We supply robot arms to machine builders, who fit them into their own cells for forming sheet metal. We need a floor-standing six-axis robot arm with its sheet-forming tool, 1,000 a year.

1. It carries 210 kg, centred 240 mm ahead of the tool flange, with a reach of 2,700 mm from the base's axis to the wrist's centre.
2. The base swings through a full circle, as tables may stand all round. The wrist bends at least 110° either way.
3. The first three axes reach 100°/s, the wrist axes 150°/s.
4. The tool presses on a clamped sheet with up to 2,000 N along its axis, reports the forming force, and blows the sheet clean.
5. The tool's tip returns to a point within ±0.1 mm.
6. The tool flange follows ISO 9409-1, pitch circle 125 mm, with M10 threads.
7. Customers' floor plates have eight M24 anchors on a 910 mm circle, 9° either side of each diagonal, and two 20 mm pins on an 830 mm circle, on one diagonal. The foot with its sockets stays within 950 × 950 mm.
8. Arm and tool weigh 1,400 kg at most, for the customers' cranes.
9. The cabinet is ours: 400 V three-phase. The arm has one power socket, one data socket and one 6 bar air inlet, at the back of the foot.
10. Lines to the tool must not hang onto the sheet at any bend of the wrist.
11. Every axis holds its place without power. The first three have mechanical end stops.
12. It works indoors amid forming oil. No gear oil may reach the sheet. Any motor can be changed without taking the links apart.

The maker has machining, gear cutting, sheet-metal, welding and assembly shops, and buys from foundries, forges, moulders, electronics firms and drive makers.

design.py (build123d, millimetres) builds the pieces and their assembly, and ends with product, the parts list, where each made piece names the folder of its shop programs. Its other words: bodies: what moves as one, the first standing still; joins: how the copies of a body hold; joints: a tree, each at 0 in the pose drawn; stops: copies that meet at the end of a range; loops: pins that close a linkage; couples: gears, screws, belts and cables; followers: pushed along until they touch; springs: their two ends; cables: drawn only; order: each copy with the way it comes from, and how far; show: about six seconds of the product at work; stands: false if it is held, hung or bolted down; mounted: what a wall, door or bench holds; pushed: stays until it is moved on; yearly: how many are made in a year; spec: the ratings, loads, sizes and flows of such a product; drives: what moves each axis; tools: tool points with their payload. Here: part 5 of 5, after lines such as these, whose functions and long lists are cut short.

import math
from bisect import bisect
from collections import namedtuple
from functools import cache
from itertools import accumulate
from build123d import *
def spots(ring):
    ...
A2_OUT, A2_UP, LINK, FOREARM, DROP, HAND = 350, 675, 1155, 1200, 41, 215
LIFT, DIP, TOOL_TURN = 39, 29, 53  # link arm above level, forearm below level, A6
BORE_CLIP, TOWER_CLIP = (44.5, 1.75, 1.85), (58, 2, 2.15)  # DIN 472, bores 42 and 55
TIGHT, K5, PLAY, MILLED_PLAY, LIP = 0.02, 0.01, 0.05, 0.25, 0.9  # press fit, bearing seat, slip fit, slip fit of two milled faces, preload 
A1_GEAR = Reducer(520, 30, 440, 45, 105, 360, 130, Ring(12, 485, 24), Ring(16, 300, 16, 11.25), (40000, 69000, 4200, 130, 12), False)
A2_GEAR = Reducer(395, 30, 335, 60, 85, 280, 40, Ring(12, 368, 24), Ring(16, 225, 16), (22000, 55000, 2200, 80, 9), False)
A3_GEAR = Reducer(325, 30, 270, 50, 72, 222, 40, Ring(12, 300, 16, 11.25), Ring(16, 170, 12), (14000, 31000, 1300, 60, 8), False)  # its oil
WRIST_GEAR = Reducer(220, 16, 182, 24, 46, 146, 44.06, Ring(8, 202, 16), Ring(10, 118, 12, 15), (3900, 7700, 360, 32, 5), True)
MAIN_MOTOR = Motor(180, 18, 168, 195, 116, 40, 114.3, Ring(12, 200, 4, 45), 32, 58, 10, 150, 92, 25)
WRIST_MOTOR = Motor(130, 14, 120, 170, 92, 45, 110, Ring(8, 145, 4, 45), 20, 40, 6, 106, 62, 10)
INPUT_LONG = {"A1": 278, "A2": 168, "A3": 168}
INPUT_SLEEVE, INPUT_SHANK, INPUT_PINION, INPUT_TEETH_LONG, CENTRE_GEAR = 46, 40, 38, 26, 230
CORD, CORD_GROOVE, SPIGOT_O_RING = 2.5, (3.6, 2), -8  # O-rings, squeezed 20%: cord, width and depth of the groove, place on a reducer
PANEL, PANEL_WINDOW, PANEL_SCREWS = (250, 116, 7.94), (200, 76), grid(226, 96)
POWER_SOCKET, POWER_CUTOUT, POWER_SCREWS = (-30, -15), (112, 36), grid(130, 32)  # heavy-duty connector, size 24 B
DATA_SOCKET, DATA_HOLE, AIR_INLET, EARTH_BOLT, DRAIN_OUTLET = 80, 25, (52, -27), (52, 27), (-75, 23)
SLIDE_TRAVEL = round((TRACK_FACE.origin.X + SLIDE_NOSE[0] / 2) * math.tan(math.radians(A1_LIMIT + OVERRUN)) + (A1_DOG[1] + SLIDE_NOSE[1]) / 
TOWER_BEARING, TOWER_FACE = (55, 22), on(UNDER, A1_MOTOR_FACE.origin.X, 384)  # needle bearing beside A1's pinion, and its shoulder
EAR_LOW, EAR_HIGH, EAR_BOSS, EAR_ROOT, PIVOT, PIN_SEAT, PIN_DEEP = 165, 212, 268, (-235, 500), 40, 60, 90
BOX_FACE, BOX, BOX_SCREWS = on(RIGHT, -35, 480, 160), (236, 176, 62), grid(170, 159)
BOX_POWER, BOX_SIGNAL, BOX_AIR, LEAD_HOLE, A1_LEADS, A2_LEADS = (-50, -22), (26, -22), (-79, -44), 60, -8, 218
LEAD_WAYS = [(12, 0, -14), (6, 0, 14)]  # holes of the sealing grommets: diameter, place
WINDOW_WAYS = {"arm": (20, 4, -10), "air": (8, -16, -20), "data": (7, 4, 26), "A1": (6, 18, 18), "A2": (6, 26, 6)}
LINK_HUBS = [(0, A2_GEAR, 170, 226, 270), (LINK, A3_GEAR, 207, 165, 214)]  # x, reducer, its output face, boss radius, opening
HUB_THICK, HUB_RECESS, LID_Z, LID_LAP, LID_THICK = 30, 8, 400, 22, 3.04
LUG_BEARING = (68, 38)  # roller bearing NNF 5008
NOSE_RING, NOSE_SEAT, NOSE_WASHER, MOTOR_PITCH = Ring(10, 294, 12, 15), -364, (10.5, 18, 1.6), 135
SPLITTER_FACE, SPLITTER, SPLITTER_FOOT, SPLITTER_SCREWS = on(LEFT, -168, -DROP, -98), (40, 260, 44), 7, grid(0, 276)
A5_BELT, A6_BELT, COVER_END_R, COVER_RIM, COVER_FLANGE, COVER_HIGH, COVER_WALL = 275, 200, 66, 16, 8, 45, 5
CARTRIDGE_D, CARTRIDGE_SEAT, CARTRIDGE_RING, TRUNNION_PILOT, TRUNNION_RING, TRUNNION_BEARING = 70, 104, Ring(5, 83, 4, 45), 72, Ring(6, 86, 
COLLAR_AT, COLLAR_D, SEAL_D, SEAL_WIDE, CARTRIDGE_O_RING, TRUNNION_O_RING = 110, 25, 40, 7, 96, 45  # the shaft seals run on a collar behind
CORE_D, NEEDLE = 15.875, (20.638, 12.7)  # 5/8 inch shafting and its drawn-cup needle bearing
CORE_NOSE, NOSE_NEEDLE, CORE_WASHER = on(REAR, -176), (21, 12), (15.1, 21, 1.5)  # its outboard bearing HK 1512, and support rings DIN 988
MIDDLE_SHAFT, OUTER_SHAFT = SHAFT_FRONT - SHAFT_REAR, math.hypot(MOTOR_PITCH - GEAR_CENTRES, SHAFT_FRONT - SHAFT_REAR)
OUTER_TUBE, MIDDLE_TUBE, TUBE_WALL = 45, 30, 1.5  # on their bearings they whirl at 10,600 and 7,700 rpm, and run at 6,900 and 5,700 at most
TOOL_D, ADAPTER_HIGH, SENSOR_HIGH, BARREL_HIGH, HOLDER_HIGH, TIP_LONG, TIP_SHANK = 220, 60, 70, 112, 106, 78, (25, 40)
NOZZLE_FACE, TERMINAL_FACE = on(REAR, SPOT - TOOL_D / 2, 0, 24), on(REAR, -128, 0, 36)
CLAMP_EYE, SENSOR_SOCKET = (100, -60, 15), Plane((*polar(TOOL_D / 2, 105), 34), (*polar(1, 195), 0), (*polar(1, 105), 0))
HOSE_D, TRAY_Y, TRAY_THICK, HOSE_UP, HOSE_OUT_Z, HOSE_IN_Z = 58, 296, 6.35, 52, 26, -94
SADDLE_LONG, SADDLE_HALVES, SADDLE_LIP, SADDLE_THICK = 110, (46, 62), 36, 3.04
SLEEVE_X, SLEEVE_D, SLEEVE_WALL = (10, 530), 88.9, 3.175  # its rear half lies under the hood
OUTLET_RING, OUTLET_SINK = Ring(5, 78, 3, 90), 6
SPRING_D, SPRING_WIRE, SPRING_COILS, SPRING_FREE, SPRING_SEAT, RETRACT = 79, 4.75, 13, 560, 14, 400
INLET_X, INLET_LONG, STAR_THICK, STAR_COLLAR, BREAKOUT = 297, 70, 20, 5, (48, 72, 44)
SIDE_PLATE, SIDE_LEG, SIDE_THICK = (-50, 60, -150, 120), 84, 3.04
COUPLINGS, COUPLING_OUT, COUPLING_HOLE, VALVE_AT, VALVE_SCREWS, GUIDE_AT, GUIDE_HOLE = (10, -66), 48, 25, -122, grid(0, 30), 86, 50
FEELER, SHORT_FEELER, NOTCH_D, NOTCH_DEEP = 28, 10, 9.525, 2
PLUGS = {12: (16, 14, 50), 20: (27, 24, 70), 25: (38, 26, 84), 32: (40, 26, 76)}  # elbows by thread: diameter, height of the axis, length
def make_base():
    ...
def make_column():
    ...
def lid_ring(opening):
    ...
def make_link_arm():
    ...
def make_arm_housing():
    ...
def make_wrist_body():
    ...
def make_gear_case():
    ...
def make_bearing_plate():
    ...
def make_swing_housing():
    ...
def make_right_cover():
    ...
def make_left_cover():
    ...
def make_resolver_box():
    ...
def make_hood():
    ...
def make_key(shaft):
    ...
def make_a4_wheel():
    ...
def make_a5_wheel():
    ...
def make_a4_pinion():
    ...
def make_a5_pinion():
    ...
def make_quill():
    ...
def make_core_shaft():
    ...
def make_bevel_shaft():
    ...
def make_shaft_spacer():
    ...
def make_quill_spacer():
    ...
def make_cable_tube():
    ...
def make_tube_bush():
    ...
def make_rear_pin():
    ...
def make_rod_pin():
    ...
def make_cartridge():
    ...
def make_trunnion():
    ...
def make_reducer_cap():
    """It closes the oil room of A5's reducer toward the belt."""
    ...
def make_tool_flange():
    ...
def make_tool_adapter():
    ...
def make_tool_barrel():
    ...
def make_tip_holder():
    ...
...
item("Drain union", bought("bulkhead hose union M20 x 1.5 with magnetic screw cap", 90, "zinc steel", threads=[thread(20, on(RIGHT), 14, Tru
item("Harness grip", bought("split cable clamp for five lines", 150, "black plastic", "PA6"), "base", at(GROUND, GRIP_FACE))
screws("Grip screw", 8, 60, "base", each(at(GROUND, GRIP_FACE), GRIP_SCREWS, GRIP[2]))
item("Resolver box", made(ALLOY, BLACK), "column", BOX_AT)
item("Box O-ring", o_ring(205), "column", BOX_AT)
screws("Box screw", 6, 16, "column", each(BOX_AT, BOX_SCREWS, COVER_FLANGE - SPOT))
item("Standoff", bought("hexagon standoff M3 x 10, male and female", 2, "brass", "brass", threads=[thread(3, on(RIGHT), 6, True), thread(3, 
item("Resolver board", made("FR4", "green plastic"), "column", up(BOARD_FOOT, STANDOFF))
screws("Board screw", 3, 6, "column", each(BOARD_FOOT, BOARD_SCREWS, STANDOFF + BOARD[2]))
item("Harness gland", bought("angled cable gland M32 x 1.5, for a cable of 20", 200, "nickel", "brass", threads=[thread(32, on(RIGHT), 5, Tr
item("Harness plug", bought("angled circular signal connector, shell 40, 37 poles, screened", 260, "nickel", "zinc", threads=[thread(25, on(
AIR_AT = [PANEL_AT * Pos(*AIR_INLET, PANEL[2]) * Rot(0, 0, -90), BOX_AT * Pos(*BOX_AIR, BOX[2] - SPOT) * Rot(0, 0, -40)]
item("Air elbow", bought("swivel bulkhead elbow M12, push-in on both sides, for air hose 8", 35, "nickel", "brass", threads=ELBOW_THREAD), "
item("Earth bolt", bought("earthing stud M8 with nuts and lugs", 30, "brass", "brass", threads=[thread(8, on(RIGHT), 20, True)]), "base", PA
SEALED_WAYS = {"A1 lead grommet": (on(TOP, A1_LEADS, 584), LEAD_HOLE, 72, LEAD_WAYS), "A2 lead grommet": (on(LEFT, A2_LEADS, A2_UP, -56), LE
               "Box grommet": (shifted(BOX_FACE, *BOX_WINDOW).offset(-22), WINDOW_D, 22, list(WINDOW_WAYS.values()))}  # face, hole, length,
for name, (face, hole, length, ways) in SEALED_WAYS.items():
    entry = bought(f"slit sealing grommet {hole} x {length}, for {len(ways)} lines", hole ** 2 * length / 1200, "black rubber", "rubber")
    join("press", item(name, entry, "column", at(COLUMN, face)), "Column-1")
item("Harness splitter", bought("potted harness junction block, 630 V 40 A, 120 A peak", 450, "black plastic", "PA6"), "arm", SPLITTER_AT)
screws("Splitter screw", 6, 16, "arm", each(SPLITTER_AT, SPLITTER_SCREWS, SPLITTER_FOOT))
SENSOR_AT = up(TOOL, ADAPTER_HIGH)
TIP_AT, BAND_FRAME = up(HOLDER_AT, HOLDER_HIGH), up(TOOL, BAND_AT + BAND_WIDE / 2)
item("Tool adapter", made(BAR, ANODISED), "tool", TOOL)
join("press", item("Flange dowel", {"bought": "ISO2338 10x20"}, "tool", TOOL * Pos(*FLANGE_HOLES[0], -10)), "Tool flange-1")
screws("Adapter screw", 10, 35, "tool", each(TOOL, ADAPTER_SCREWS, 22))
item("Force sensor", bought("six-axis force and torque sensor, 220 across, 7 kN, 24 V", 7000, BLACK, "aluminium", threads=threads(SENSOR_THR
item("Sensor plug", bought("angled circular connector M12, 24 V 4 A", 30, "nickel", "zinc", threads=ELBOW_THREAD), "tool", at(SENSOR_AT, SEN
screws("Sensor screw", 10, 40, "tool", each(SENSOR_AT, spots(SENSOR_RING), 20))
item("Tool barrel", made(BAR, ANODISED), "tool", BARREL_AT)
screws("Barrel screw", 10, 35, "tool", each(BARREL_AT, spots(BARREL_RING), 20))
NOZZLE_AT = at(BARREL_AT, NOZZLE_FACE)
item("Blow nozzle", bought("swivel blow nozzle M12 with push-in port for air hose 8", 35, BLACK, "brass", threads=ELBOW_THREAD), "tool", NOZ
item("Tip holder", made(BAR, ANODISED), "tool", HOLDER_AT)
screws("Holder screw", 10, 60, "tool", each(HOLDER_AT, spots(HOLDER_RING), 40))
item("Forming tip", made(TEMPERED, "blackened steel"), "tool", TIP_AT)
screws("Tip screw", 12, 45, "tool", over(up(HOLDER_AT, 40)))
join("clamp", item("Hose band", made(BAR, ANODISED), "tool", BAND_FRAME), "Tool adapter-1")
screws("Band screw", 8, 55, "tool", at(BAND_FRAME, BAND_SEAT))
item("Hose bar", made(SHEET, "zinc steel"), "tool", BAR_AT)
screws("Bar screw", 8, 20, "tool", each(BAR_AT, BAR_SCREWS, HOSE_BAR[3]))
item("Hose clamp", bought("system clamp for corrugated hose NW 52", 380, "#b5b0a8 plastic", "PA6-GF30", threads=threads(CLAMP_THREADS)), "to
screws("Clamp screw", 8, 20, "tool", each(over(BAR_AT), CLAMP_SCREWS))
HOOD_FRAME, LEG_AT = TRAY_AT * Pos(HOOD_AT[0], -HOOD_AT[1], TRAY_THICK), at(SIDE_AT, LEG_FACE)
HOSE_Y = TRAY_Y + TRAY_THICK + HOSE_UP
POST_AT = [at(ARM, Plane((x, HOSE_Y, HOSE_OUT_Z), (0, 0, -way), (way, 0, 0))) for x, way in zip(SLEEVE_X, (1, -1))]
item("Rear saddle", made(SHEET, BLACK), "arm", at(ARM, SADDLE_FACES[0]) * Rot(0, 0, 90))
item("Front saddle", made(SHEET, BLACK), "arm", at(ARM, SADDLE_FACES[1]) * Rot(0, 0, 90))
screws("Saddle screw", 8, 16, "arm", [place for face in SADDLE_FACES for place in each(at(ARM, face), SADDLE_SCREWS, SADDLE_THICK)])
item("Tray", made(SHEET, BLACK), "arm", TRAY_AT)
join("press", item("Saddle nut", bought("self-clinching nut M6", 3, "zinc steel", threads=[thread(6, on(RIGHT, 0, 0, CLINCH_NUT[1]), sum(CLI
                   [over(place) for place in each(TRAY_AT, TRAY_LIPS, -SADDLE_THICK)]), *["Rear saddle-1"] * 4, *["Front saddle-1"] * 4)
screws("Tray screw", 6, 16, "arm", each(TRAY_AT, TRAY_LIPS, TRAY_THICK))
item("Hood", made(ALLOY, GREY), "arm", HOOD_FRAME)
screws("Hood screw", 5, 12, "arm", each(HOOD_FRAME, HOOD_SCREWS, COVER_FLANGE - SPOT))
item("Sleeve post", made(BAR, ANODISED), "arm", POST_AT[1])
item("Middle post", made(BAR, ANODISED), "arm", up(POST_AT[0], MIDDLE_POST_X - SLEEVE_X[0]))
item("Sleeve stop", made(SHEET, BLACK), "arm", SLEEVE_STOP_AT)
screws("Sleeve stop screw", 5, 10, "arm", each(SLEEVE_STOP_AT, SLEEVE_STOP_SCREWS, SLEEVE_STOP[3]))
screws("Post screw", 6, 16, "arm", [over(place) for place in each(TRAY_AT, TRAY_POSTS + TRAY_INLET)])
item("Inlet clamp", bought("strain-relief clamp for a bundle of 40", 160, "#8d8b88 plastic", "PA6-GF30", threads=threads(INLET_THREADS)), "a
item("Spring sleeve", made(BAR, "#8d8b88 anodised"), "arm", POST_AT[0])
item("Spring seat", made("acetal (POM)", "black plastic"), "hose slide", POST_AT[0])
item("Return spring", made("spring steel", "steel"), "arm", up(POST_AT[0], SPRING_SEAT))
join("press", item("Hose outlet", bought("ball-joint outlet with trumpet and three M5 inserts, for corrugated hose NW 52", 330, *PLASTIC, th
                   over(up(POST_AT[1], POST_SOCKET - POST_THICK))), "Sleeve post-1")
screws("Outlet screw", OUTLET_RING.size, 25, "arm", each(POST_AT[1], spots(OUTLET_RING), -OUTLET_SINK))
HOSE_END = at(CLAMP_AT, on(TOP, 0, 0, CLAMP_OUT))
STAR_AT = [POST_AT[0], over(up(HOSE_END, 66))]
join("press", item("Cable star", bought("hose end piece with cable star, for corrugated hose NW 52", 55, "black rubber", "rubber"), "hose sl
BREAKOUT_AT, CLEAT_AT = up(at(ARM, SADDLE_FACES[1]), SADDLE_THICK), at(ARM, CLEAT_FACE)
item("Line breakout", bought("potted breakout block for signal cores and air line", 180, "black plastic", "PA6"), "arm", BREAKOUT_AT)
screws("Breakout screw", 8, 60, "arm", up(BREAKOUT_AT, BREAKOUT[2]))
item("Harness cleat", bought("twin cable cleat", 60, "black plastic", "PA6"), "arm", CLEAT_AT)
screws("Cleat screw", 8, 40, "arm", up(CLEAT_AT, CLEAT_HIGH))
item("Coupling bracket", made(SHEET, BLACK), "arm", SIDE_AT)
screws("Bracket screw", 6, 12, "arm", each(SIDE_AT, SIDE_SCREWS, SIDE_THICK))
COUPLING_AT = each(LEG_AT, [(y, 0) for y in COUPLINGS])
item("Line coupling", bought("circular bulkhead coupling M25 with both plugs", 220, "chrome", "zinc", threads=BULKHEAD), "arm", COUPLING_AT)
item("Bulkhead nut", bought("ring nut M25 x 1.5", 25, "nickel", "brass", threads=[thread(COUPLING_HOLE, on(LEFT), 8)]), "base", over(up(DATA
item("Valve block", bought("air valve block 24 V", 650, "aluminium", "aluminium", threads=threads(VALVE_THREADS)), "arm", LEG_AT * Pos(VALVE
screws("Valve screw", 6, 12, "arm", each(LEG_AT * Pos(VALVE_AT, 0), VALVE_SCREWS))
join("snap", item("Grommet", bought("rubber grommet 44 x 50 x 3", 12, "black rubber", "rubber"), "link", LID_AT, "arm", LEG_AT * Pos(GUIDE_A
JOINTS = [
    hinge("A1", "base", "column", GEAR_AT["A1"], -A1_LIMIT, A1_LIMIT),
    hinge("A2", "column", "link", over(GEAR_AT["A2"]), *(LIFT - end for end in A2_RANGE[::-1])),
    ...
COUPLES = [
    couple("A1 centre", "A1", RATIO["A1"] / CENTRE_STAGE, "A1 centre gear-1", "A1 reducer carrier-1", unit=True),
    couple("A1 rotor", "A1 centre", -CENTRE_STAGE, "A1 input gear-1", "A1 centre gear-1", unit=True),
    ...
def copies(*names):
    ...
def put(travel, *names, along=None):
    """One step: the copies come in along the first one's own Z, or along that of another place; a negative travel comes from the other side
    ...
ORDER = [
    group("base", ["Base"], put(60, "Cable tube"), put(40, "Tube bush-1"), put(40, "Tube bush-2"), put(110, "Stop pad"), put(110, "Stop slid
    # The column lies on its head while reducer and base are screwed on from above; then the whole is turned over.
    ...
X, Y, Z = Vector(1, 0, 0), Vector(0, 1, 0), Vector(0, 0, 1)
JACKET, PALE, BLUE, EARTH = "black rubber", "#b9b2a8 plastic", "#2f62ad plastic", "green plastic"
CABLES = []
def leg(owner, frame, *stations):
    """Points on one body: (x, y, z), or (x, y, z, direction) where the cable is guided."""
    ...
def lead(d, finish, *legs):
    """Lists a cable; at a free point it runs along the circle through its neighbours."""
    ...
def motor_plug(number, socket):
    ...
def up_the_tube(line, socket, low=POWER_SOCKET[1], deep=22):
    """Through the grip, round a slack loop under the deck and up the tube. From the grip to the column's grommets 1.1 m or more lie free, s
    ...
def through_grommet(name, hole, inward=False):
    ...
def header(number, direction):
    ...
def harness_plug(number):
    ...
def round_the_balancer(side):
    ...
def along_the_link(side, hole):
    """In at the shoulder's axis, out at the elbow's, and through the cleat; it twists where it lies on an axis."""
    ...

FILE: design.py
def into_the_hose(dy, dz):
    """Through the inlet clamp and round the turn under the hood, which rolls forward by half the hose's stroke."""
    y, turn = HOSE_Y + dy, (HOSE_OUT_Z - HOSE_IN_Z) / 2
    return leg("arm", ARM, (345, 118 + dy, -232 + dz), (436 + dy, 205, -175 + dz), (424 + dy, 300, -118 + dz), (INLET_X + INLET_LONG / 2, y, HOSE_IN_Z + dz, -X), (-70, y, HOSE_IN_Z + dz, -X),
               (dz - 70 - turn, y, HOSE_IN_Z + turn, Z), (-70, y, HOSE_OUT_Z - dz, X)) + leg("hose slide", ARM, (SLEEVE_X[0] - STAR_COLLAR, y, HOSE_OUT_Z - dz, X))


def breakout(y, height):
    return leg("arm", BREAKOUT_AT, (BREAKOUT[0] / 2, y, height, X), (SADDLE_LONG / 2 + 10, y, height, X))


def spare_loop(dx, dy):
    return leg("arm", ARM, (700 + dx, 155 + dy, -110), (812 + dx, 33, -195), (772 + dx, -79 - dy, -200), (635, -126 - dy, -190)) + leg("arm", LEG_AT, (GUIDE_AT + dy, dx, 0, -Z))


def terminal(y):
    return leg("tool", at(SENSOR_AT, TERMINAL_FACE), (0, 14 + y, 77), (0, y, 0, -Z))


def tool_coil(dx, dy, grow):
    """Out of the hose and once round."""
    return leg("tool", STAR_AT[1], (dx, dy, -STAR_COLLAR, -Z)) + leg("tool", SWING, (385, 205, -70 + dy), (478 + grow, 278, -95 + dy), (492 + grow, 373 + grow, -80), (416, 438 + grow, -60 + dy), (322 - grow, 380, -35), (300 - grow, 285, 75 + dy))


# Motor power with the brake pair, resolver leads and data
lead(12, JACKET, up_the_tube("A1", POWER_SOCKET[0]), through_grommet("A1 lead grommet", LEAD_WAYS[0]), motor_plug(1, 0))
lead(12, JACKET, up_the_tube("A2", POWER_SOCKET[0] - 24), leg("column", COLUMN, (70, 540, -8), (165, 660, -14)), through_grommet("A2 lead grommet", LEAD_WAYS[0]), motor_plug(2, 0))
lead(20, JACKET, up_the_tube("arm", POWER_SOCKET[0] + 30), leg("column", COLUMN, (-44, 446, 62)), through_grommet("Box grommet", WINDOW_WAYS["arm"]), leg("column", BOX_AT, (*BOX_POWER, BOX[2] - 7, Z)))
lead(7, JACKET, up_the_tube("data", DATA_SOCKET, 0), leg("column", COLUMN, (-56, 474, 40)), through_grommet("Box grommet", WINDOW_WAYS["data"]), leg("column", BOX_AT, (-16, 32, 42)), header(1, -Z))
lead(6, JACKET, header(2, Z), leg("column", BOX_AT, (-8, -13, 39)), through_grommet("Box grommet", WINDOW_WAYS["A1"], True), leg("column", COLUMN, (-35, 510, 40)),
     through_grommet("A1 lead grommet", LEAD_WAYS[1]), motor_plug(1, 1))
lead(6, JACKET, header(3, Z), leg("column", BOX_AT, (8, -16, 46)), through_grommet("Box grommet", WINDOW_WAYS["A2"], True), leg("column", COLUMN, (0, 495, 55), (165, 630, -12)),
     through_grommet("A2 lead grommet", LEAD_WAYS[1]), motor_plug(2, 1))
lead(3, JACKET, leg("column", BOX_AT, (*BOX_SIGNAL, BOX[2] - 7, Y - Z)), header(1, -Z))  # 24 V and data for the tool
for number in range(4, 8):
    lead(3, JACKET, leg("column", BOX_AT, (*BOX_SIGNAL, BOX[2] - 7, X - Y - 2 * Z)), header(number, -Z))
lead(20, JACKET, harness_plug(0), along_the_link(-2, 0), leg("arm", ARM, (362, 182, -100), (266, 168, -122), (119, 174, -116), (30, 150, -112), (-70, 106, -112)), leg("arm", SPLITTER_AT, (SPLITTER[0] / 2, -116, 14, Y / 3 - X)))
lead(12, JACKET, harness_plug(1), along_the_link(14, 1), leg("arm", ARM, (380, 182, -112), (266, 174, -138), (119, 180, -133), (30, 156, -130), (-70, 112, -130)), leg("arm", SPLITTER_AT, (SPLITTER[0] / 2, -122, 32, Y / 3 - X)))
for socket, side in enumerate((-16, 16)):
    lead((12, 6)[socket], JACKET, leg("arm", SPLITTER_AT, (SPLITTER[0] / 2, side, 19, X)), motor_plug(3, socket))
    for number, k in zip((4, 5, 6), (-1, 1, 0)):
        lead((9, 6)[socket], JACKET, leg("arm", SPLITTER_AT, (-SPLITTER[0] / 2, 0.82 * (k * MOTOR_PITCH + side), 8, k * Y / 3 - X)), motor_plug(number, socket))

# Earth: socket to the stud on the base, and column to link arm
lead(4, EARTH, leg("base", PANEL_AT, (POWER_SOCKET[0] + 48, POWER_SOCKET[1] + 12, PANEL[2] - 22, -Z), (35, 12, -36), (*EARTH_BOLT, PANEL[2] - 20, Z)))
lead(5, EARTH, leg("column", BOX_AT, (*BOX_SCREWS[2], COVER_FLANGE + 4, Z)), round_the_balancer(28), leg("link", LINK_ARM, (70, -40, LID_Z + 22), (*spots(lid_ring(LINK_HUBS[0][4]))[-1], LID_Z + LID_THICK + 8, X - Y / 2)))

# A1's oil drain
lead(12, JACKET, leg("base", DRAIN_AT, (PLUGS[20][2], 0, PLUGS[20][1], X)), leg("base", COLUMN, (-142, 88, 84), (-185, 56, 84), (-250, 54, 76)), leg("base", PANEL_AT, (*DRAIN_OUTLET, PANEL[2] - 30, Z)))

# Air, from the base to the valve, and the valve's lead
lead(8, BLUE, up_the_tube("air", *AIR_INLET, 5), leg("column", COLUMN, (-66, 430, 56)), through_grommet("Box grommet", WINDOW_WAYS["air"]), leg("column", BOX_AT, (*BOX_AIR, BOX[2] - 7, Z)))
lead(8, BLUE, leg("column", AIR_AT[1], (PLUGS[12][2], 0, PLUGS[12][1], X)), along_the_link(-16, 2), leg("arm", ARM, (378, 206, -105)), leg("arm", LEG_AT, (VALVE_AT - 24, 0, -42, X)))
lead(5, JACKET, leg("arm", BREAKOUT_AT, (-BREAKOUT[0] / 2, 16, 38, -X)), leg("arm", ARM, (446, 214, -52), (415, 180, -150)), leg("arm", LEG_AT, (VALVE_AT - 24, 0, -20, X)))

# Tool lines: sensor data, sensor supply, a spare multicore, and the air from the valve; they go on inside the hose, where they are not drawn
lead(12, JACKET, leg("arm", BREAKOUT_AT, (-BREAKOUT[0] / 2, 0, 27, -X)), leg("arm", ARM, (446, 214, -32), (392, 170, -120), (266, 161, -140), (119, 167, -135), (30, 143, -132), (-70, 99, -132)),
     leg("arm", SPLITTER_AT, (SPLITTER[0] / 2, -108, 34, Y / 3 - X)))
lead(12, PALE, breakout(26, 20), leg("arm", ARM, (668, 150, -110), (660, 45, -178)), leg("arm", COUPLING_AT[0], (0, 0, 78, -Z)))
lead(8, PALE, breakout(26, 35), leg("arm", ARM, (655, 165, -110), (635, 85, -178)), leg("arm", COUPLING_AT[1], (0, 0, 78, -Z)))
lead(12, PALE, leg("arm", COUPLING_AT[0], (0, 0, -118, -Z)), leg("arm", ARM, (246, 20, -216)), into_the_hose(-8, -8))
lead(8, PALE, leg("arm", COUPLING_AT[1], (0, 0, -118, -Z)), leg("arm", ARM, (252, 64, -208), (290, 96, -228)), into_the_hose(-8, 8))
lead(14, PALE, breakout(4, 22), spare_loop(0, 8), leg("arm", ARM, (310, -85, -215), (282, 25, -238)), into_the_hose(8, 8))
lead(8, BLUE, breakout(-12, 34), spare_loop(8, -6), leg("arm", ARM, (320, -75, -225), (292, 25, -252)), into_the_hose(8, -8))
lead(8, BLUE, breakout(-26, 22), spare_loop(-8, -8), leg("arm", ARM, (345, -65, -156), (272, 10, -156), (270, 68, -174)), leg("arm", LEG_AT, (VALVE_AT, 0, -96 - SIDE_THICK, Z)))
HOSE = lead(HOSE_D, PLASTIC[0], leg("hose slide", STAR_AT[0], (0, 0, STAR_THICK, Z)), leg("arm", ARM, (SLEEVE_X[1] + 100, HOSE_Y, HOSE_OUT_Z, X)),
            leg("arm", WRIST, (-335, 320, 0), (-88, 260, -25), (107, 237, -50)), leg("tool", WRIST, (244, 166, -20)), leg("tool", HOSE_END, (0, 0, -66, Z)), leg("tool", STAR_AT[1], (0, 0, STAR_THICK, -Z)))
# The protectors ride on the hose and move with it; each is listed on the arm or on the tool
item("Hose protector", bought("two-piece protector ring for corrugated hose NW 52", 90, *PLASTIC), *(word for owner, place, along in HOSE[3:6] for word in (owner, Plane(place, z_dir=along).location)))
ORDER += [put(50, ring) for ring in copies("Hose protector")]
lead(7, JACKET, breakout(8, 37), leg("arm", WRIST, (-480, 222, -25), (-350, 232, -40), (-230, 212, -45), (-97, 160, -30), (60, 172, -45)), leg("tool", WRIST, (300, 176, -125)),
     leg("tool", SWING, (170, 275, -50), (290, 235, 110)), terminal(27)[1:])
lead(12, PALE, tool_coil(-10, -8, 0), terminal(-24))
lead(14, PALE, tool_coil(10, -8, -14), terminal(-5))
lead(8, PALE, tool_coil(-10, 10, -34), leg("tool", at(SENSOR_AT, SENSOR_SOCKET), (PLUGS[12][2], 0, PLUGS[12][1], -X)))
lead(8, BLUE, tool_coil(10, 10, -24), leg("tool", NOZZLE_AT, (-25, 14, 95), (0, 0, PLUGS[12][1] + PLUGS[12][0] / 2, -Z)))


def reaching(out, side, rise):
    """The axes' moves that take the upright tool that far from where it stands."""
    ahead, high = -WRIST.position.X + out, WRIST.position.Z + rise - A2_UP
    far, forearm = math.hypot(ahead, side) - A2_OUT, math.hypot(FOREARM, DROP)
    elbow = math.acos((far ** 2 + high ** 2 - LINK ** 2 - forearm ** 2) / (2 * LINK * forearm))
    a1 = math.degrees(math.atan2(side, ahead))
    a2 = LIFT - math.degrees(math.atan2(high, far) + math.atan2(forearm * math.sin(elbow), LINK + forearm * math.cos(elbow)))
    a3 = math.degrees(elbow - math.atan2(DROP, FOREARM)) - LIFT - DIP
    return {axis: round(angle, 1) for axis, angle in zip(GEARS, (a1, a2, a3, 0, -a2 - a3, -a1))}


CONTOUR_R, CONTOUR_DEEP = 280, 30
SHOW = [
    {"move": reaching(0, 0, -CONTOUR_DEEP), "seconds": 0.3},
    *({"move": reaching(x - CONTOUR_R, y, -CONTOUR_DEEP), "seconds": 0.25, "steady": True} for x, y in (polar(CONTOUR_R, 36 * k) for k in range(1, 11))),
    {"move": {"A1": -45, "A2": -70, "A3": 25, "A4": 45, "A5": 10, "A6": -50}, "seconds": 1.8},
    {"move": reaching(0, 0, 0), "seconds": 1.6},
]

if __name__ == "__main__":
    assembly = Compound(children=[
        PLACES["Base"][0] * make_base(),  # Base-1
        PLACES["Column"][0] * make_column(),  # Column-1
        PLACES["Link arm"][0] * make_link_arm(),  # Link arm-1
        PLACES["Arm housing"][0] * make_arm_housing(),  # Arm housing-1
        PLACES["Bearing plate"][0] * make_bearing_plate(),  # Bearing plate-1
        PLACES["Gear case"][0] * make_gear_case(),  # Gear case-1
        PLACES["Case O-ring"][0] * make_face_ring("gear case"),  # Case O-ring-1
        *[place * make_sleeve(*NOSE_WASHER) for place in PLACES["Nose washer"]],  # Nose washer
        *[place * make_screw(10, 150) for place in PLACES["Nose screw"]],  # Nose screw
        PLACES["Wrist body"][0] * make_wrist_body(),  # Wrist body-1
        PLACES["Swing housing"][0] * make_swing_housing(),  # Swing housing-1
        PLACES["Tool flange"][0] * make_tool_flange(),  # Tool flange-1
        PLACES["Right cover"][0] * make_right_cover(),  # Right cover-1
        PLACES["Left cover"][0] * make_left_cover(),  # Left cover-1
        *[place * make_screw(5, 16) for place in PLACES["Right cover screw"]],  # Right cover screw
        *[place * make_screw(5, 16) for place in PLACES["Left cover screw"]],  # Left cover screw
        PLACES["A1 reducer case"][0] * make_reducer_case(GEARS["A1"]),  # A1 reducer case-1
        PLACES["A1 reducer carrier"][0] * make_reducer_carrier(GEARS["A1"]),  # A1 reducer carrier-1
        *[place * make_main_bearing(GEARS["A1"]) for place in PLACES["A1 main bearing"]],  # A1 main bearing
        PLACES["A1 output seal"][0] * make_output_seal(GEARS["A1"]),  # A1 output seal-1

        PLACES["A1 O-ring"][0] * make_o_ring(GEARS["A1"]),  # A1 O-ring-1
        PLACES["A1 face O-ring"][0] * make_face_ring(A1_GEAR),  # A1 face O-ring-1
        PLACES["A2 reducer case"][0] * make_reducer_case(GEARS["A2"]),  # A2 reducer case-1
        PLACES["A2 reducer carrier"][0] * make_reducer_carrier(GEARS["A2"]),  # A2 reducer carrier-1
        *[place * make_main_bearing(GEARS["A2"]) for place in PLACES["A2 main bearing"]],  # A2 main bearing
        PLACES["A2 output seal"][0] * make_output_seal(GEARS["A2"]),  # A2 output seal-1
        PLACES["A2 O-ring"][0] * make_o_ring(GEARS["A2"]),  # A2 O-ring-1
        PLACES["A2 face O-ring"][0] * make_face_ring(A2_GEAR),  # A2 face O-ring-1
        PLACES["A3 reducer case"][0] * make_reducer_case(GEARS["A3"]),  # A3 reducer case-1
        PLACES["A3 reducer carrier"][0] * make_reducer_carrier(GEARS["A3"]),  # A3 reducer carrier-1
        *[place * make_main_bearing(GEARS["A3"]) for place in PLACES["A3 main bearing"]],  # A3 main bearing
        PLACES["A3 output seal"][0] * make_output_seal(GEARS["A3"]),  # A3 output seal-1
        PLACES["A3 O-ring"][0] * make_o_ring(GEARS["A3"]),  # A3 O-ring-1
        PLACES["A3 face O-ring"][0] * make_face_ring(A3_GEAR),  # A3 face O-ring-1
        PLACES["A4 reducer case"][0] * make_reducer_case(GEARS["A4"]),  # A4 reducer case-1
        PLACES["A4 reducer carrier"][0] * make_reducer_carrier(GEARS["A4"]),  # A4 reducer carrier-1
        *[place * make_main_bearing(GEARS["A4"]) for place in PLACES["A4 main bearing"]],  # A4 main bearing
        PLACES["A4 output seal"][0] * make_output_seal(GEARS["A4"]),  # A4 output seal-1
        PLACES["A4 O-ring"][0] * make_o_ring(GEARS["A4"]),  # A4 O-ring-1
        PLACES["A4 face O-ring"][0] * make_face_ring(WRIST_GEAR),  # A4 face O-ring-1
        PLACES["A5 reducer case"][0] * make_reducer_case(GEARS["A5"]),  # A5 reducer case-1
        PLACES["A5 reducer carrier"][0] * make_reducer_carrier(GEARS["A5"]),  # A5 reducer carrier-1
        *[place * make_main_bearing(GEARS["A5"]) for place in PLACES["A5 main bearing"]],  # A5 main bearing
        PLACES["A5 output seal"][0] * make_output_seal(GEARS["A5"]),  # A5 output seal-1
        PLACES["A5 O-ring"][0] * make_o_ring(GEARS["A5"]),  # A5 O-ring-1
        PLACES["A5 face O-ring"][0] * make_face_ring(WRIST_GEAR),  # A5 face O-ring-1
        PLACES["A6 reducer case"][0] * make_reducer_case(GEARS["A6"]),  # A6 reducer case-1
        PLACES["A6 reducer carrier"][0] * make_reducer_carrier(GEARS["A6"]),  # A6 reducer carrier-1
        *[place * make_main_bearing(GEARS["A6"]) for place in PLACES["A6 main bearing"]],  # A6 main bearing
        PLACES["A6 output seal"][0] * make_output_seal(GEARS["A6"]),  # A6 output seal-1
        PLACES["A6 O-ring"][0] * make_o_ring(GEARS["A6"]),  # A6 O-ring-1
        *[place * make_screw(12, 50) for place in PLACES["A1 case screw"]],  # A1 case screw
        *[place * make_screw(12, 50) for place in PLACES["A2 case screw"]],  # A2 case screw
        *[place * make_screw(12, 65) for place in PLACES["A3 case screw"]],  # A3 case screw
        *[place * make_screw(8, 35) for place in PLACES["A4 case screw"]],  # A4 case screw
        PLACES["Reducer cap"][0] * make_reducer_cap(),  # Reducer cap-1
        PLACES["Cap O-ring"][0] * make_pilot_ring(WRIST_GEAR.pilot, SPIGOT_O_RING),  # Cap O-ring-1
        *[place * make_oil_plug(12, 8) for place in PLACES["Cap plug"]],  # Cap plug
        *[place * make_screw(8, 55) for place in PLACES["A5 case screw"]],  # A5 case screw
        *[place * make_screw(8, 25) for place in PLACES["A6 case screw"]],  # A6 case screw
        *[place * make_screw(16, 55) for place in PLACES["A1 carrier screw"]],  # A1 carrier screw
        *[place * make_screw(16, 55) for place in PLACES["A2 carrier screw"]],  # A2 carrier screw
        *[place * make_screw(16, 55) for place in PLACES["A3 carrier screw"]],  # A3 carrier screw
        *[place * make_screw(10, 90) for place in PLACES["A4 carrier screw"]],  # A4 carrier screw
        *[place * make_screw(10, 80) for place in PLACES["A5 carrier screw"]],  # A5 carrier screw
        *[place * make_screw(8, 20) for place in PLACES["A6 carrier screw"]],  # A6 carrier screw
        PLACES["Cable tube"][0] * make_cable_tube(),  # Cable tube-1
        *[place * make_tube_bush() for place in PLACES["Tube bush"]],  # Tube bush
        PLACES["Tube seal"][0] * make_lip_seal(100, 120, 12),  # Tube seal-1
        PLACES["Pinion seal"][0] * make_lip_seal(INPUT_SHANK, 62, 7),  # Pinion seal-1
        *[place * make_motor_case(MAIN_MOTOR) for place in PLACES["Main motor case"]],  # Main motor case
        *[place * make_motor_stator(MAIN_MOTOR) for place in PLACES["Main motor stator"]],  # Main motor stator
        *[place * make_motor_brake(MAIN_MOTOR) for place in PLACES["Main motor brake"]],  # Main motor brake
        *[place * make_motor_resolver(MAIN_MOTOR) for place in PLACES["Main motor resolver"]],  # Main motor resolver
        *[place * make_motor_bearing(MAIN_MOTOR) for place in PLACES["Main motor bearing"]],  # Main motor bearing
        *[place * make_motor_rotor(MAIN_MOTOR) for place in PLACES["Main motor rotor"]],  # Main motor rotor
        *[place * make_angle_plug(20) for place in PLACES["Motor plug"]],  # Motor plug
        *[place * make_motor_case(WRIST_MOTOR) for place in PLACES["Wrist motor case"]],  # Wrist motor case
        *[place * make_motor_stator(WRIST_MOTOR) for place in PLACES["Wrist motor stator"]],  # Wrist motor stator
        *[place * make_motor_brake(WRIST_MOTOR) for place in PLACES["Wrist motor brake"]],  # Wrist motor brake
        *[place * make_motor_resolver(WRIST_MOTOR) for place in PLACES["Wrist motor resolver"]],  # Wrist motor resolver
        *[place * make_motor_bearing(WRIST_MOTOR) for place in PLACES["Wrist motor bearing"]],  # Wrist motor bearing
        *[place * make_motor_rotor(WRIST_MOTOR) for place in PLACES["Wrist motor rotor"]],  # Wrist motor rotor
        *[place * make_face_ring(MAIN_MOTOR) for place in PLACES["Motor O-ring"]],  # Motor O-ring
        *[place * make_screw(12, 35) for place in PLACES["A1 motor screw"]],  # A1 motor screw
        *[place * make_screw(12, 35) for place in PLACES["A2 motor screw"]],  # A2 motor screw
        *[place * make_screw(12, 35) for place in PLACES["A3 motor screw"]],  # A3 motor screw
        *[place * make_screw(8, 30) for place in PLACES["Wrist motor screw"]],  # Wrist motor screw
        PLACES["A1 input gear"][0] * make_input_gear(INPUT_LONG["A1"]),  # A1 input gear-1
        PLACES["A1 draw screw"][0] * make_screw(8, INPUT_LONG["A1"] - MAIN_MOTOR.shaft_length),  # A1 draw screw-1
        PLACES["A2 input gear"][0] * make_input_gear(INPUT_LONG["A2"]),  # A2 input gear-1
        PLACES["A2 draw screw"][0] * make_screw(8, INPUT_LONG["A2"] - MAIN_MOTOR.shaft_length),  # A2 draw screw-1
        PLACES["A3 input gear"][0] * make_input_gear(INPUT_LONG["A3"]),  # A3 input gear-1
        PLACES["A3 draw screw"][0] * make_screw(8, INPUT_LONG["A3"] - MAIN_MOTOR.shaft_length),  # A3 draw screw-1
        PLACES["A1 centre gear"][0] * make_centre_gear(),  # A1 centre gear-1
        PLACES["Tower bearing"][0] * make_sleeve(INPUT_SHANK + 0.04, TOWER_BEARING[0] + TIGHT, TOWER_BEARING[1]),  # Tower bearing-1
        PLACES["Tower circlip"][0] * make_circlip(49, *TOWER_CLIP[:2]),  # Tower circlip-1
        PLACES["Balancer cylinder"][0] * make_balancer_cylinder(),  # Balancer cylinder-1
        PLACES["Balancer ball"][0] * make_balancer_ball(),  # Balancer ball-1
        PLACES["Balancer rod"][0] * make_balancer_rod(),  # Balancer rod-1
        *[place * make_accumulator() for place in PLACES["Accumulator"]],  # Accumulator
        PLACES["Pressure gauge"][0] * make_pressure_gauge(),  # Pressure gauge-1
        PLACES["Rear pin"][0] * make_rear_pin(),  # Rear pin-1
        PLACES["Rear pin screw"][0] * make_screw(12, 35),  # Rear pin screw-1
        PLACES["Rod pin"][0] * make_rod_pin(),  # Rod pin-1
        PLACES["Lug bearing"][0] * make_sleeve(PIVOT, LUG_BEARING[0] + 2 * TIGHT, LUG_BEARING[1]),  # Lug bearing-1
        *[place * make_shaft_clip(PIVOT) for place in PLACES["Pin circlip"]],  # Pin circlip
        *[place * make_cup(20) for place in PLACES["Motor cup"]],  # Motor cup
        *[place * make_set_screw(8) for place in PLACES["Motor cup screw"]],  # Motor cup screw
        *[place * make_cup(20) for place in PLACES["Wrist cup"]],  # Wrist cup
        *[place * make_set_screw(8) for place in PLACES["Wrist cup screw"]],  # Wrist cup screw
        *[place * make_drive_tube(OUTER_TUBE, OUTER_SHAFT) for place in PLACES["Outer tube"]],  # Outer tube
        *[place * make_joint_boot() for place in PLACES["Joint boot"]],  # Joint boot
        PLACES["Core cup"][0] * make_cup(15),  # Core cup-1
        PLACES["Core cup screw"][0] * make_set_screw(10),  # Core cup screw-1
        PLACES["Middle tube"][0] * make_drive_tube(MIDDLE_TUBE, MIDDLE_SHAFT),  # Middle tube-1
        PLACES["Hatch lid"][0] * make_hatch_lid(),  # Hatch lid-1
        *[place * make_screw(6, 12) for place in PLACES["Hatch screw"]],  # Hatch screw
        PLACES["A4 pinion"][0] * make_a4_pinion(),  # A4 pinion-1
        PLACES["A5 pinion"][0] * make_a5_pinion(),  # A5 pinion-1
        PLACES["Core shaft"][0] * make_core_shaft(),  # Core shaft-1
        PLACES["A4 wheel"][0] * make_a4_wheel(),  # A4 wheel-1
        PLACES["A4 input gear"][0] * make_a4_input(),  # A4 input gear-1
        PLACES["A5 wheel"][0] * make_a5_wheel(),  # A5 wheel-1
        PLACES["Quill"][0] * make_quill(),  # Quill-1
        PLACES["Quill spacer"][0] * make_quill_spacer(),  # Quill spacer-1
        *[place * make_shaft_spacer() for place in PLACES["Pinion spacer"]],  # Pinion spacer
        *[place * make_bearing_ring("6004", outer=False) for place in PLACES["Pinion bearing inner"]],  # Pinion bearing inner
        *[place * make_bearing_ring("6004", outer=True) for place in PLACES["Pinion bearing outer"]],  # Pinion bearing outer
        *[place * make_shaft_clip(20) for place in PLACES["Pinion circlip"]],  # Pinion circlip
        PLACES["Core bearing inner"][0] * make_bearing_ring("6302", outer=False),  # Core bearing inner-1
        PLACES["Core bearing outer"][0] * make_bearing_ring("6302", outer=True),  # Core bearing outer-1
        *[place * make_lip_seal(20, SEAL_D, SEAL_WIDE) for place in PLACES["Input seal"]],  # Input seal
        PLACES["Core seal"][0] * make_lip_seal(15, SEAL_D, SEAL_WIDE),  # Core seal-1
        *[place * make_bearing_ring("6806", outer=False) for place in PLACES["Quill bearing inner"]],  # Quill bearing inner
        *[place * make_bearing_ring("6806", outer=True) for place in PLACES["Quill bearing outer"]],  # Quill bearing outer
        PLACES["Nose bearing"][0] * make_sleeve(15.04, NOSE_NEEDLE[0] + 3 * TIGHT, NOSE_NEEDLE[1]),  # Nose bearing-1
        *[place * make_sleeve(CORE_D + 0.04, NEEDLE[0] + 3 * TIGHT, NEEDLE[1]) for place in PLACES["Needle bearing"]],  # Needle bearing
        *[place * make_cartridge() for place in PLACES["Cartridge"]],  # Cartridge
        PLACES["Trunnion"][0] * make_trunnion(),  # Trunnion-1
        *[place * make_screw(5, 16) for place in PLACES["Cartridge screw"]],  # Cartridge screw
        *[place * make_screw(6, 50) for place in PLACES["Trunnion screw"]],  # Trunnion screw
        *[place * make_bevel_shaft() for place in PLACES["Bevel shaft"]],  # Bevel shaft
        *[place * make_bearing_ring("6004", outer=False) for place in PLACES["Cross bearing inner"]],  # Cross bearing inner
        *[place * make_bearing_ring("6004", outer=True) for place in PLACES["Cross bearing outer"]],  # Cross bearing outer
        *[place * make_shaft_spacer() for place in PLACES["Shaft spacer"]],  # Shaft spacer
        *[place * make_lip_seal(COLLAR_D, SEAL_D, SEAL_WIDE) for place in PLACES["Cross seal"]],  # Cross seal
        *[place * make_pilot_ring(CARTRIDGE_D, CARTRIDGE_O_RING) for place in PLACES["Cartridge O-ring"]],  # Cartridge O-ring
        PLACES["Trunnion O-ring"][0] * make_pilot_ring(TRUNNION_PILOT, TRUNNION_O_RING),  # Trunnion O-ring-1
        *[place * make_circlip(37, *BORE_CLIP[:2]) for place in PLACES["Bore circlip"]],  # Bore circlip
        PLACES["Carrier ring"][0] * make_circlip(38, *BORE_CLIP[:2]),  # Carrier ring-1
        PLACES["A5 input gear"][0] * make_a5_input(),  # A5 input gear-1
        PLACES["A6 input gear"][0] * make_a6_input(),  # A6 input gear-1
        PLACES["Neck bearing inner"][0] * make_bearing_ring("6005", outer=False),  # Neck bearing inner-1
        PLACES["Neck bearing outer"][0] * make_bearing_ring("6005", outer=True),  # Neck bearing outer-1
        PLACES["Trunnion bearing inner"][0] * make_bearing_ring("6820", outer=False),  # Trunnion bearing inner-1
        PLACES["Trunnion bearing outer"][0] * make_bearing_ring("6820", outer=True),  # Trunnion bearing outer-1
        *[place * make_bevel(20) for place in PLACES["Bevel gear"]],  # Bevel gear
        *[place * make_key(20) for place in PLACES["Bevel key"]],  # Bevel key
        *[place * make_shaft_clip(20) for place in PLACES["Bevel circlip"]],  # Bevel circlip
        *[place * make_pulley() for place in PLACES["Pulley"]],  # Pulley
        *[place * make_key(20) for place in PLACES["Pulley key"]],  # Pulley key
        *[place * make_shaft_clip(20) for place in PLACES["Pulley circlip"]],  # Pulley circlip
        PLACES["A5 belt"][0] * make_belt(A5_BELT),  # A5 belt-1
        *[place * make_tension_roller() for place in PLACES["Tension roller"]],  # Tension roller
        *[place * make_screw(8, 35) for place in PLACES["Roller screw"]],  # Roller screw
        PLACES["A6 belt"][0] * make_belt(A6_BELT),  # A6 belt-1
        PLACES["Quill bevel"][0] * make_bevel(30),  # Quill bevel-1
        PLACES["Core bevel"][0] * make_bevel(15),  # Core bevel-1

        *[place * make_key(20) for place in PLACES["Cup key"]],  # Cup key
        *[place * make_key(15) for place in PLACES["Core key"]],  # Core key
        *[place * make_key(30) for place in PLACES["Quill key"]],  # Quill key
        PLACES["A4 wheel key"][0] * make_key(44),  # A4 wheel key-1
        *[place * make_shaft_clip(15) for place in PLACES["Core circlip"]],  # Core circlip
        *[place * make_sleeve(*CORE_WASHER) for place in PLACES["Core washer"]],  # Core washer
        *[place * make_shaft_clip(30) for place in PLACES["Quill circlip"]],  # Quill circlip
        PLACES["A4 wheel circlip"][0] * make_shaft_clip(44),  # A4 wheel circlip-1
        *[place * make_buffer() for place in PLACES["Buffer"]],  # Buffer
        *[place * make_screw(10, 20) for place in PLACES["Buffer screw"]],  # Buffer screw
        PLACES["Stop slide"][0] * make_stop_slide(),  # Stop slide-1
        *[place * make_stop_pad() for place in PLACES["Stop pad"]],  # Stop pad
        *[place * make_stop_gib() for place in PLACES["Stop gib"]],  # Stop gib
        *[place * make_screw(10, 30) for place in PLACES["Gib screw"]],  # Gib screw
        PLACES["Shoulder lid"][0] * make_shoulder_lid(),  # Shoulder lid-1
        PLACES["Elbow lid"][0] * make_elbow_lid(),  # Elbow lid-1
        *[place * make_screw(6, 12) for place in PLACES["Lid screw"]],  # Lid screw
        *[place * make_oil_plug(20, 12) for place in PLACES["Oil plug"]],  # Oil plug
        *[place * make_gauge_cartridge(FEELER) for place in PLACES["Gauge cartridge"]],  # Gauge cartridge
        PLACES["Short gauge cartridge"][0] * make_gauge_cartridge(SHORT_FEELER),  # Short gauge cartridge-1
        *[place * make_gauge_holder() for place in PLACES["Gauge holder"]],  # Gauge holder
        *[place * make_screw(5, 16) for place in PLACES["Gauge screw"]],  # Gauge screw
        PLACES["Connector panel"][0] * make_connector_panel(),  # Connector panel-1
        *[place * make_screw(6, 16) for place in PLACES["Panel screw"]],  # Panel screw
        PLACES["Power socket"][0] * make_power_socket(),  # Power socket-1
        *[place * make_screw(4, 12) for place in PLACES["Socket screw"]],  # Socket screw
        PLACES["Data socket"][0] * make_coupling(22, 30),  # Data socket-1
        PLACES["Drain elbow"][0] * make_angle_plug(20),  # Drain elbow-1
        PLACES["Drain union"][0] * make_drain_union(),  # Drain union-1
        PLACES["Harness grip"][0] * make_harness_grip(),  # Harness grip-1
        *[place * make_screw(8, 60) for place in PLACES["Grip screw"]],  # Grip screw
        PLACES["Resolver box"][0] * make_resolver_box(),  # Resolver box-1
        PLACES["Box O-ring"][0] * make_box_ring(),  # Box O-ring-1
        *[place * make_screw(6, 16) for place in PLACES["Box screw"]],  # Box screw
        *[place * make_standoff() for place in PLACES["Standoff"]],  # Standoff
        PLACES["Resolver board"][0] * make_resolver_board(),  # Resolver board-1
        *[place * make_screw(3, 6) for place in PLACES["Board screw"]],  # Board screw
        PLACES["Harness gland"][0] * make_angle_plug(32),  # Harness gland-1
        PLACES["Harness plug"][0] * make_angle_plug(25),  # Harness plug-1
        *[place * make_angle_plug(12) for place in PLACES["Air elbow"]],  # Air elbow
        PLACES["Earth bolt"][0] * make_earth_bolt(),  # Earth bolt-1
        PLACES["A1 lead grommet"][0] * make_lead_bush(*SEALED_WAYS["A1 lead grommet"][1:]),  # A1 lead grommet-1
        PLACES["A2 lead grommet"][0] * make_lead_bush(*SEALED_WAYS["A2 lead grommet"][1:]),  # A2 lead grommet-1
        PLACES["Box grommet"][0] * make_lead_bush(*SEALED_WAYS["Box grommet"][1:]),  # Box grommet-1
        PLACES["Harness splitter"][0] * make_splitter(),  # Harness splitter-1
        *[place * make_screw(6, 16) for place in PLACES["Splitter screw"]],  # Splitter screw
        PLACES["Tool adapter"][0] * make_tool_adapter(),  # Tool adapter-1
        PLACES["Flange dowel"][0] * make_sleeve(0, 10, 20),  # Flange dowel-1
        *[place * make_screw(10, 35) for place in PLACES["Adapter screw"]],  # Adapter screw
        PLACES["Force sensor"][0] * make_force_sensor(),  # Force sensor-1
        PLACES["Sensor plug"][0] * make_angle_plug(12),  # Sensor plug-1
        *[place * make_screw(10, 40) for place in PLACES["Sensor screw"]],  # Sensor screw
        PLACES["Tool barrel"][0] * make_tool_barrel(),  # Tool barrel-1
        *[place * make_screw(10, 35) for place in PLACES["Barrel screw"]],  # Barrel screw
        PLACES["Blow nozzle"][0] * make_angle_plug(12),  # Blow nozzle-1
        PLACES["Tip holder"][0] * make_tip_holder(),  # Tip holder-1
        *[place * make_screw(10, 60) for place in PLACES["Holder screw"]],  # Holder screw
        PLACES["Forming tip"][0] * make_forming_tip(),  # Forming tip-1
        PLACES["Tip screw"][0] * make_screw(12, 45),  # Tip screw-1
        PLACES["Hose band"][0] * make_hose_band(),  # Hose band-1
        PLACES["Band screw"][0] * make_screw(8, 55),  # Band screw-1
        PLACES["Hose bar"][0] * make_hose_bar(),  # Hose bar-1
        *[place * make_screw(8, 20) for place in PLACES["Bar screw"]],  # Bar screw
        PLACES["Hose clamp"][0] * make_hose_clamp(),  # Hose clamp-1
        *[place * make_screw(8, 20) for place in PLACES["Clamp screw"]],  # Clamp screw
        PLACES["Rear saddle"][0] * make_rear_saddle(),  # Rear saddle-1
        PLACES["Front saddle"][0] * make_front_saddle(),  # Front saddle-1
        *[place * make_screw(8, 16) for place in PLACES["Saddle screw"]],  # Saddle screw
        PLACES["Tray"][0] * make_tray(),  # Tray-1
        *[place * make_clinch_nut() for place in PLACES["Saddle nut"]],  # Saddle nut
        *[place * make_screw(6, 16) for place in PLACES["Tray screw"]],  # Tray screw
        PLACES["Hood"][0] * make_hood(),  # Hood-1
        *[place * make_screw(5, 12) for place in PLACES["Hood screw"]],  # Hood screw
        PLACES["Sleeve post"][0] * make_sleeve_post(),  # Sleeve post-1
        PLACES["Middle post"][0] * make_middle_post(),  # Middle post-1
        PLACES["Sleeve stop"][0] * make_sleeve_stop(),  # Sleeve stop-1
        *[place * make_screw(5, 10) for place in PLACES["Sleeve stop screw"]],  # Sleeve stop screw
        *[place * make_screw(6, 16) for place in PLACES["Post screw"]],  # Post screw
        PLACES["Inlet clamp"][0] * make_inlet_clamp(),  # Inlet clamp-1
        PLACES["Spring sleeve"][0] * make_spring_sleeve(),  # Spring sleeve-1
        PLACES["Spring seat"][0] * make_spring_seat(),  # Spring seat-1
        PLACES["Return spring"][0] * make_return_spring(),  # Return spring-1
        PLACES["Hose outlet"][0] * make_hose_outlet(),  # Hose outlet-1
        *[place * make_screw(OUTLET_RING.size, 25) for place in PLACES["Outlet screw"]],  # Outlet screw
        *[place * make_cable_star() for place in PLACES["Cable star"]],  # Cable star
        PLACES["Line breakout"][0] * make_line_breakout(),  # Line breakout-1
        PLACES["Breakout screw"][0] * make_screw(8, 60),  # Breakout screw-1
        PLACES["Harness cleat"][0] * make_harness_cleat(),  # Harness cleat-1
        PLACES["Cleat screw"][0] * make_screw(8, 40),  # Cleat screw-1
        PLACES["Coupling bracket"][0] * make_coupling_bracket(),  # Coupling bracket-1
        *[place * make_screw(6, 12) for place in PLACES["Bracket screw"]],  # Bracket screw
        *[place * make_coupling(118, 78) for place in PLACES["Line coupling"]],  # Line coupling
        *[place * make_coupling_nut(8) for place in PLACES["Bulkhead nut"]],  # Bulkhead nut
        PLACES["Valve block"][0] * make_valve_block(),  # Valve block-1
        *[place * make_screw(6, 12) for place in PLACES["Valve screw"]],  # Valve screw
        *[place * make_grommet() for place in PLACES["Grommet"]],  # Grommet
        *[place * make_protector() for place in PLACES["Hose protector"]],  # Hose protector
    ])

product = {
    "name": "Six-axis robot arm, 210 kg at 2,700 mm, with sheet-forming tool",
    "yearly": 1000,
    "pieces": PIECES,
    "bodies": BODIES,
    # Screws are of class 12.9 and set with sealing thread locker. In aluminium they are tightened to 17 kN (M8), 27 kN (M10; 40 on the A4 carrier) and 55 kN (M12):
    # two thirds at most of what strips their threads in the alloy as cast (34, 51, 61 and 95 kN).
    # Ball bearings (k5, K7), shaft seals and keys (P9) are drawn at their nominal sizes
    "joins": JOINS,
    "joints": JOINTS,
    "couples": COUPLES,
    "loops": [{"between": ["balancer rod", "link"], "at": point(ROD), "axis": normal(ROD)}],
    "followers": [{"joint": "A1 stop", "between": ["Stop slide-1", "Column-1"], "pushed": True}],
    "stops": [{"joint": "hose", "at": 0, "between": ["Spring seat-1", "Sleeve stop-1"]}, {"joint": "hose", "at": RETRACT, "between": ["Spring seat-1", "Sleeve post-1"]},
              {"joint": "A1 stop", "at": -SLIDE_TRAVEL, "between": ["Stop slide-1", "Stop pad-1"]}, {"joint": "A1 stop", "at": SLIDE_TRAVEL, "between": ["Stop slide-1", "Stop pad-2"]}],
    "springs": [{"copy": "Return spring-1", "from": ["hose slide", point(POST_AT[0], 0, 0, SPRING_SEAT)], "to": ["arm", point(POST_AT[1])]}],
    # A6 turns with A4 as well as with A5
    "drives": [{"joint": axis, "by": [f"{kind} motor case-{k % 3 + 1}", f"{kind} motor rotor-{k % 3 + 1}"], **dict(zip(("rated", "peak", "speed"), TORQUE[axis])), "brake": True, **({"with": f"A{k}"} if k > 3 else {})}
               for k, (axis, kind, _, _, _) in enumerate(MOTORS)],
    "tools": [{"on": "Tool flange-1", "at": point(TOOL, 0, 0, 240), "payload_kg": 210}],  # the rated load's centre; the forming tool is part of that load

    # Supply, all from the controller's cabinet, which also holds the fuses, the six amplifiers, the brake outputs and the two-channel stop circuit that cuts both:
    #   400 V three-phase, one amplifier a motor: A1 to A3 30 A rated and 90 A peak on 4 mm2, A4 to A6 12 A and 38 A on 1.5 mm2. At top speed the motors induce 335 V at most.
    #   24 V, 6 A for the brakes (three of 29 W, three of 16 W), one pair in each motor's power lead.
    #   24 V, 2 A in the data lead, for the force sensor, the valve and the resolver board, which has a 1 A fuse and makes 5 and 3.3 V.
    # Power: one module of the power socket a motor, cable tube, then straight to the A1 and A2 motors, and in one unbroken cable of 21 cores by gland, link arm and splitter to A3 to A6.
    # Resolvers: A1 and A2 straight to the board's J2 and J3; A3 to A6 by splitter, link arm and harness plug to J4 to J7; J1 goes to the data socket.
    #   The board excites each with 5 V at 8 kHz, samples all sines and cosines together at 16 bits, and sends the six angles every 125 microseconds.
    # Force sensor and valve: 24 V and data from the splitter to the breakout; from there one lead to the valve, and two by the couplings and the hose to the sensor.
    # Earth: the stud for the base, the motors' earth cores for column and arm, a bonding lead for the link arm.
    # Air, 6 bar: elbow on the panel, cable tube, elbow on the resolver box, link arm, valve, union in the breakout, hose, blow nozzle.
    "cables": CABLES,
    "order": ORDER,
    "show": SHOW,
    "stands": False,
    "mounted": ["Base-1"],
    "spec": {"grams": 1070000 + 60000, "volts": 400,  # the robot, and an estimate for tool and dress pack
             "mates": [["Tool flange-1", "PCD 125"]],
             "loads": [{"on": "Forming tip-1", "newtons": 2000, "way": [0, 0, 1], "at": point(TIP_AT, 0, 0, TIP_LONG)},
                       {"on": "Rear pin-1", "newtons": 23800, "way": way(BALANCER, 1, 0, 0), "at": point(BALANCER)}]},
}
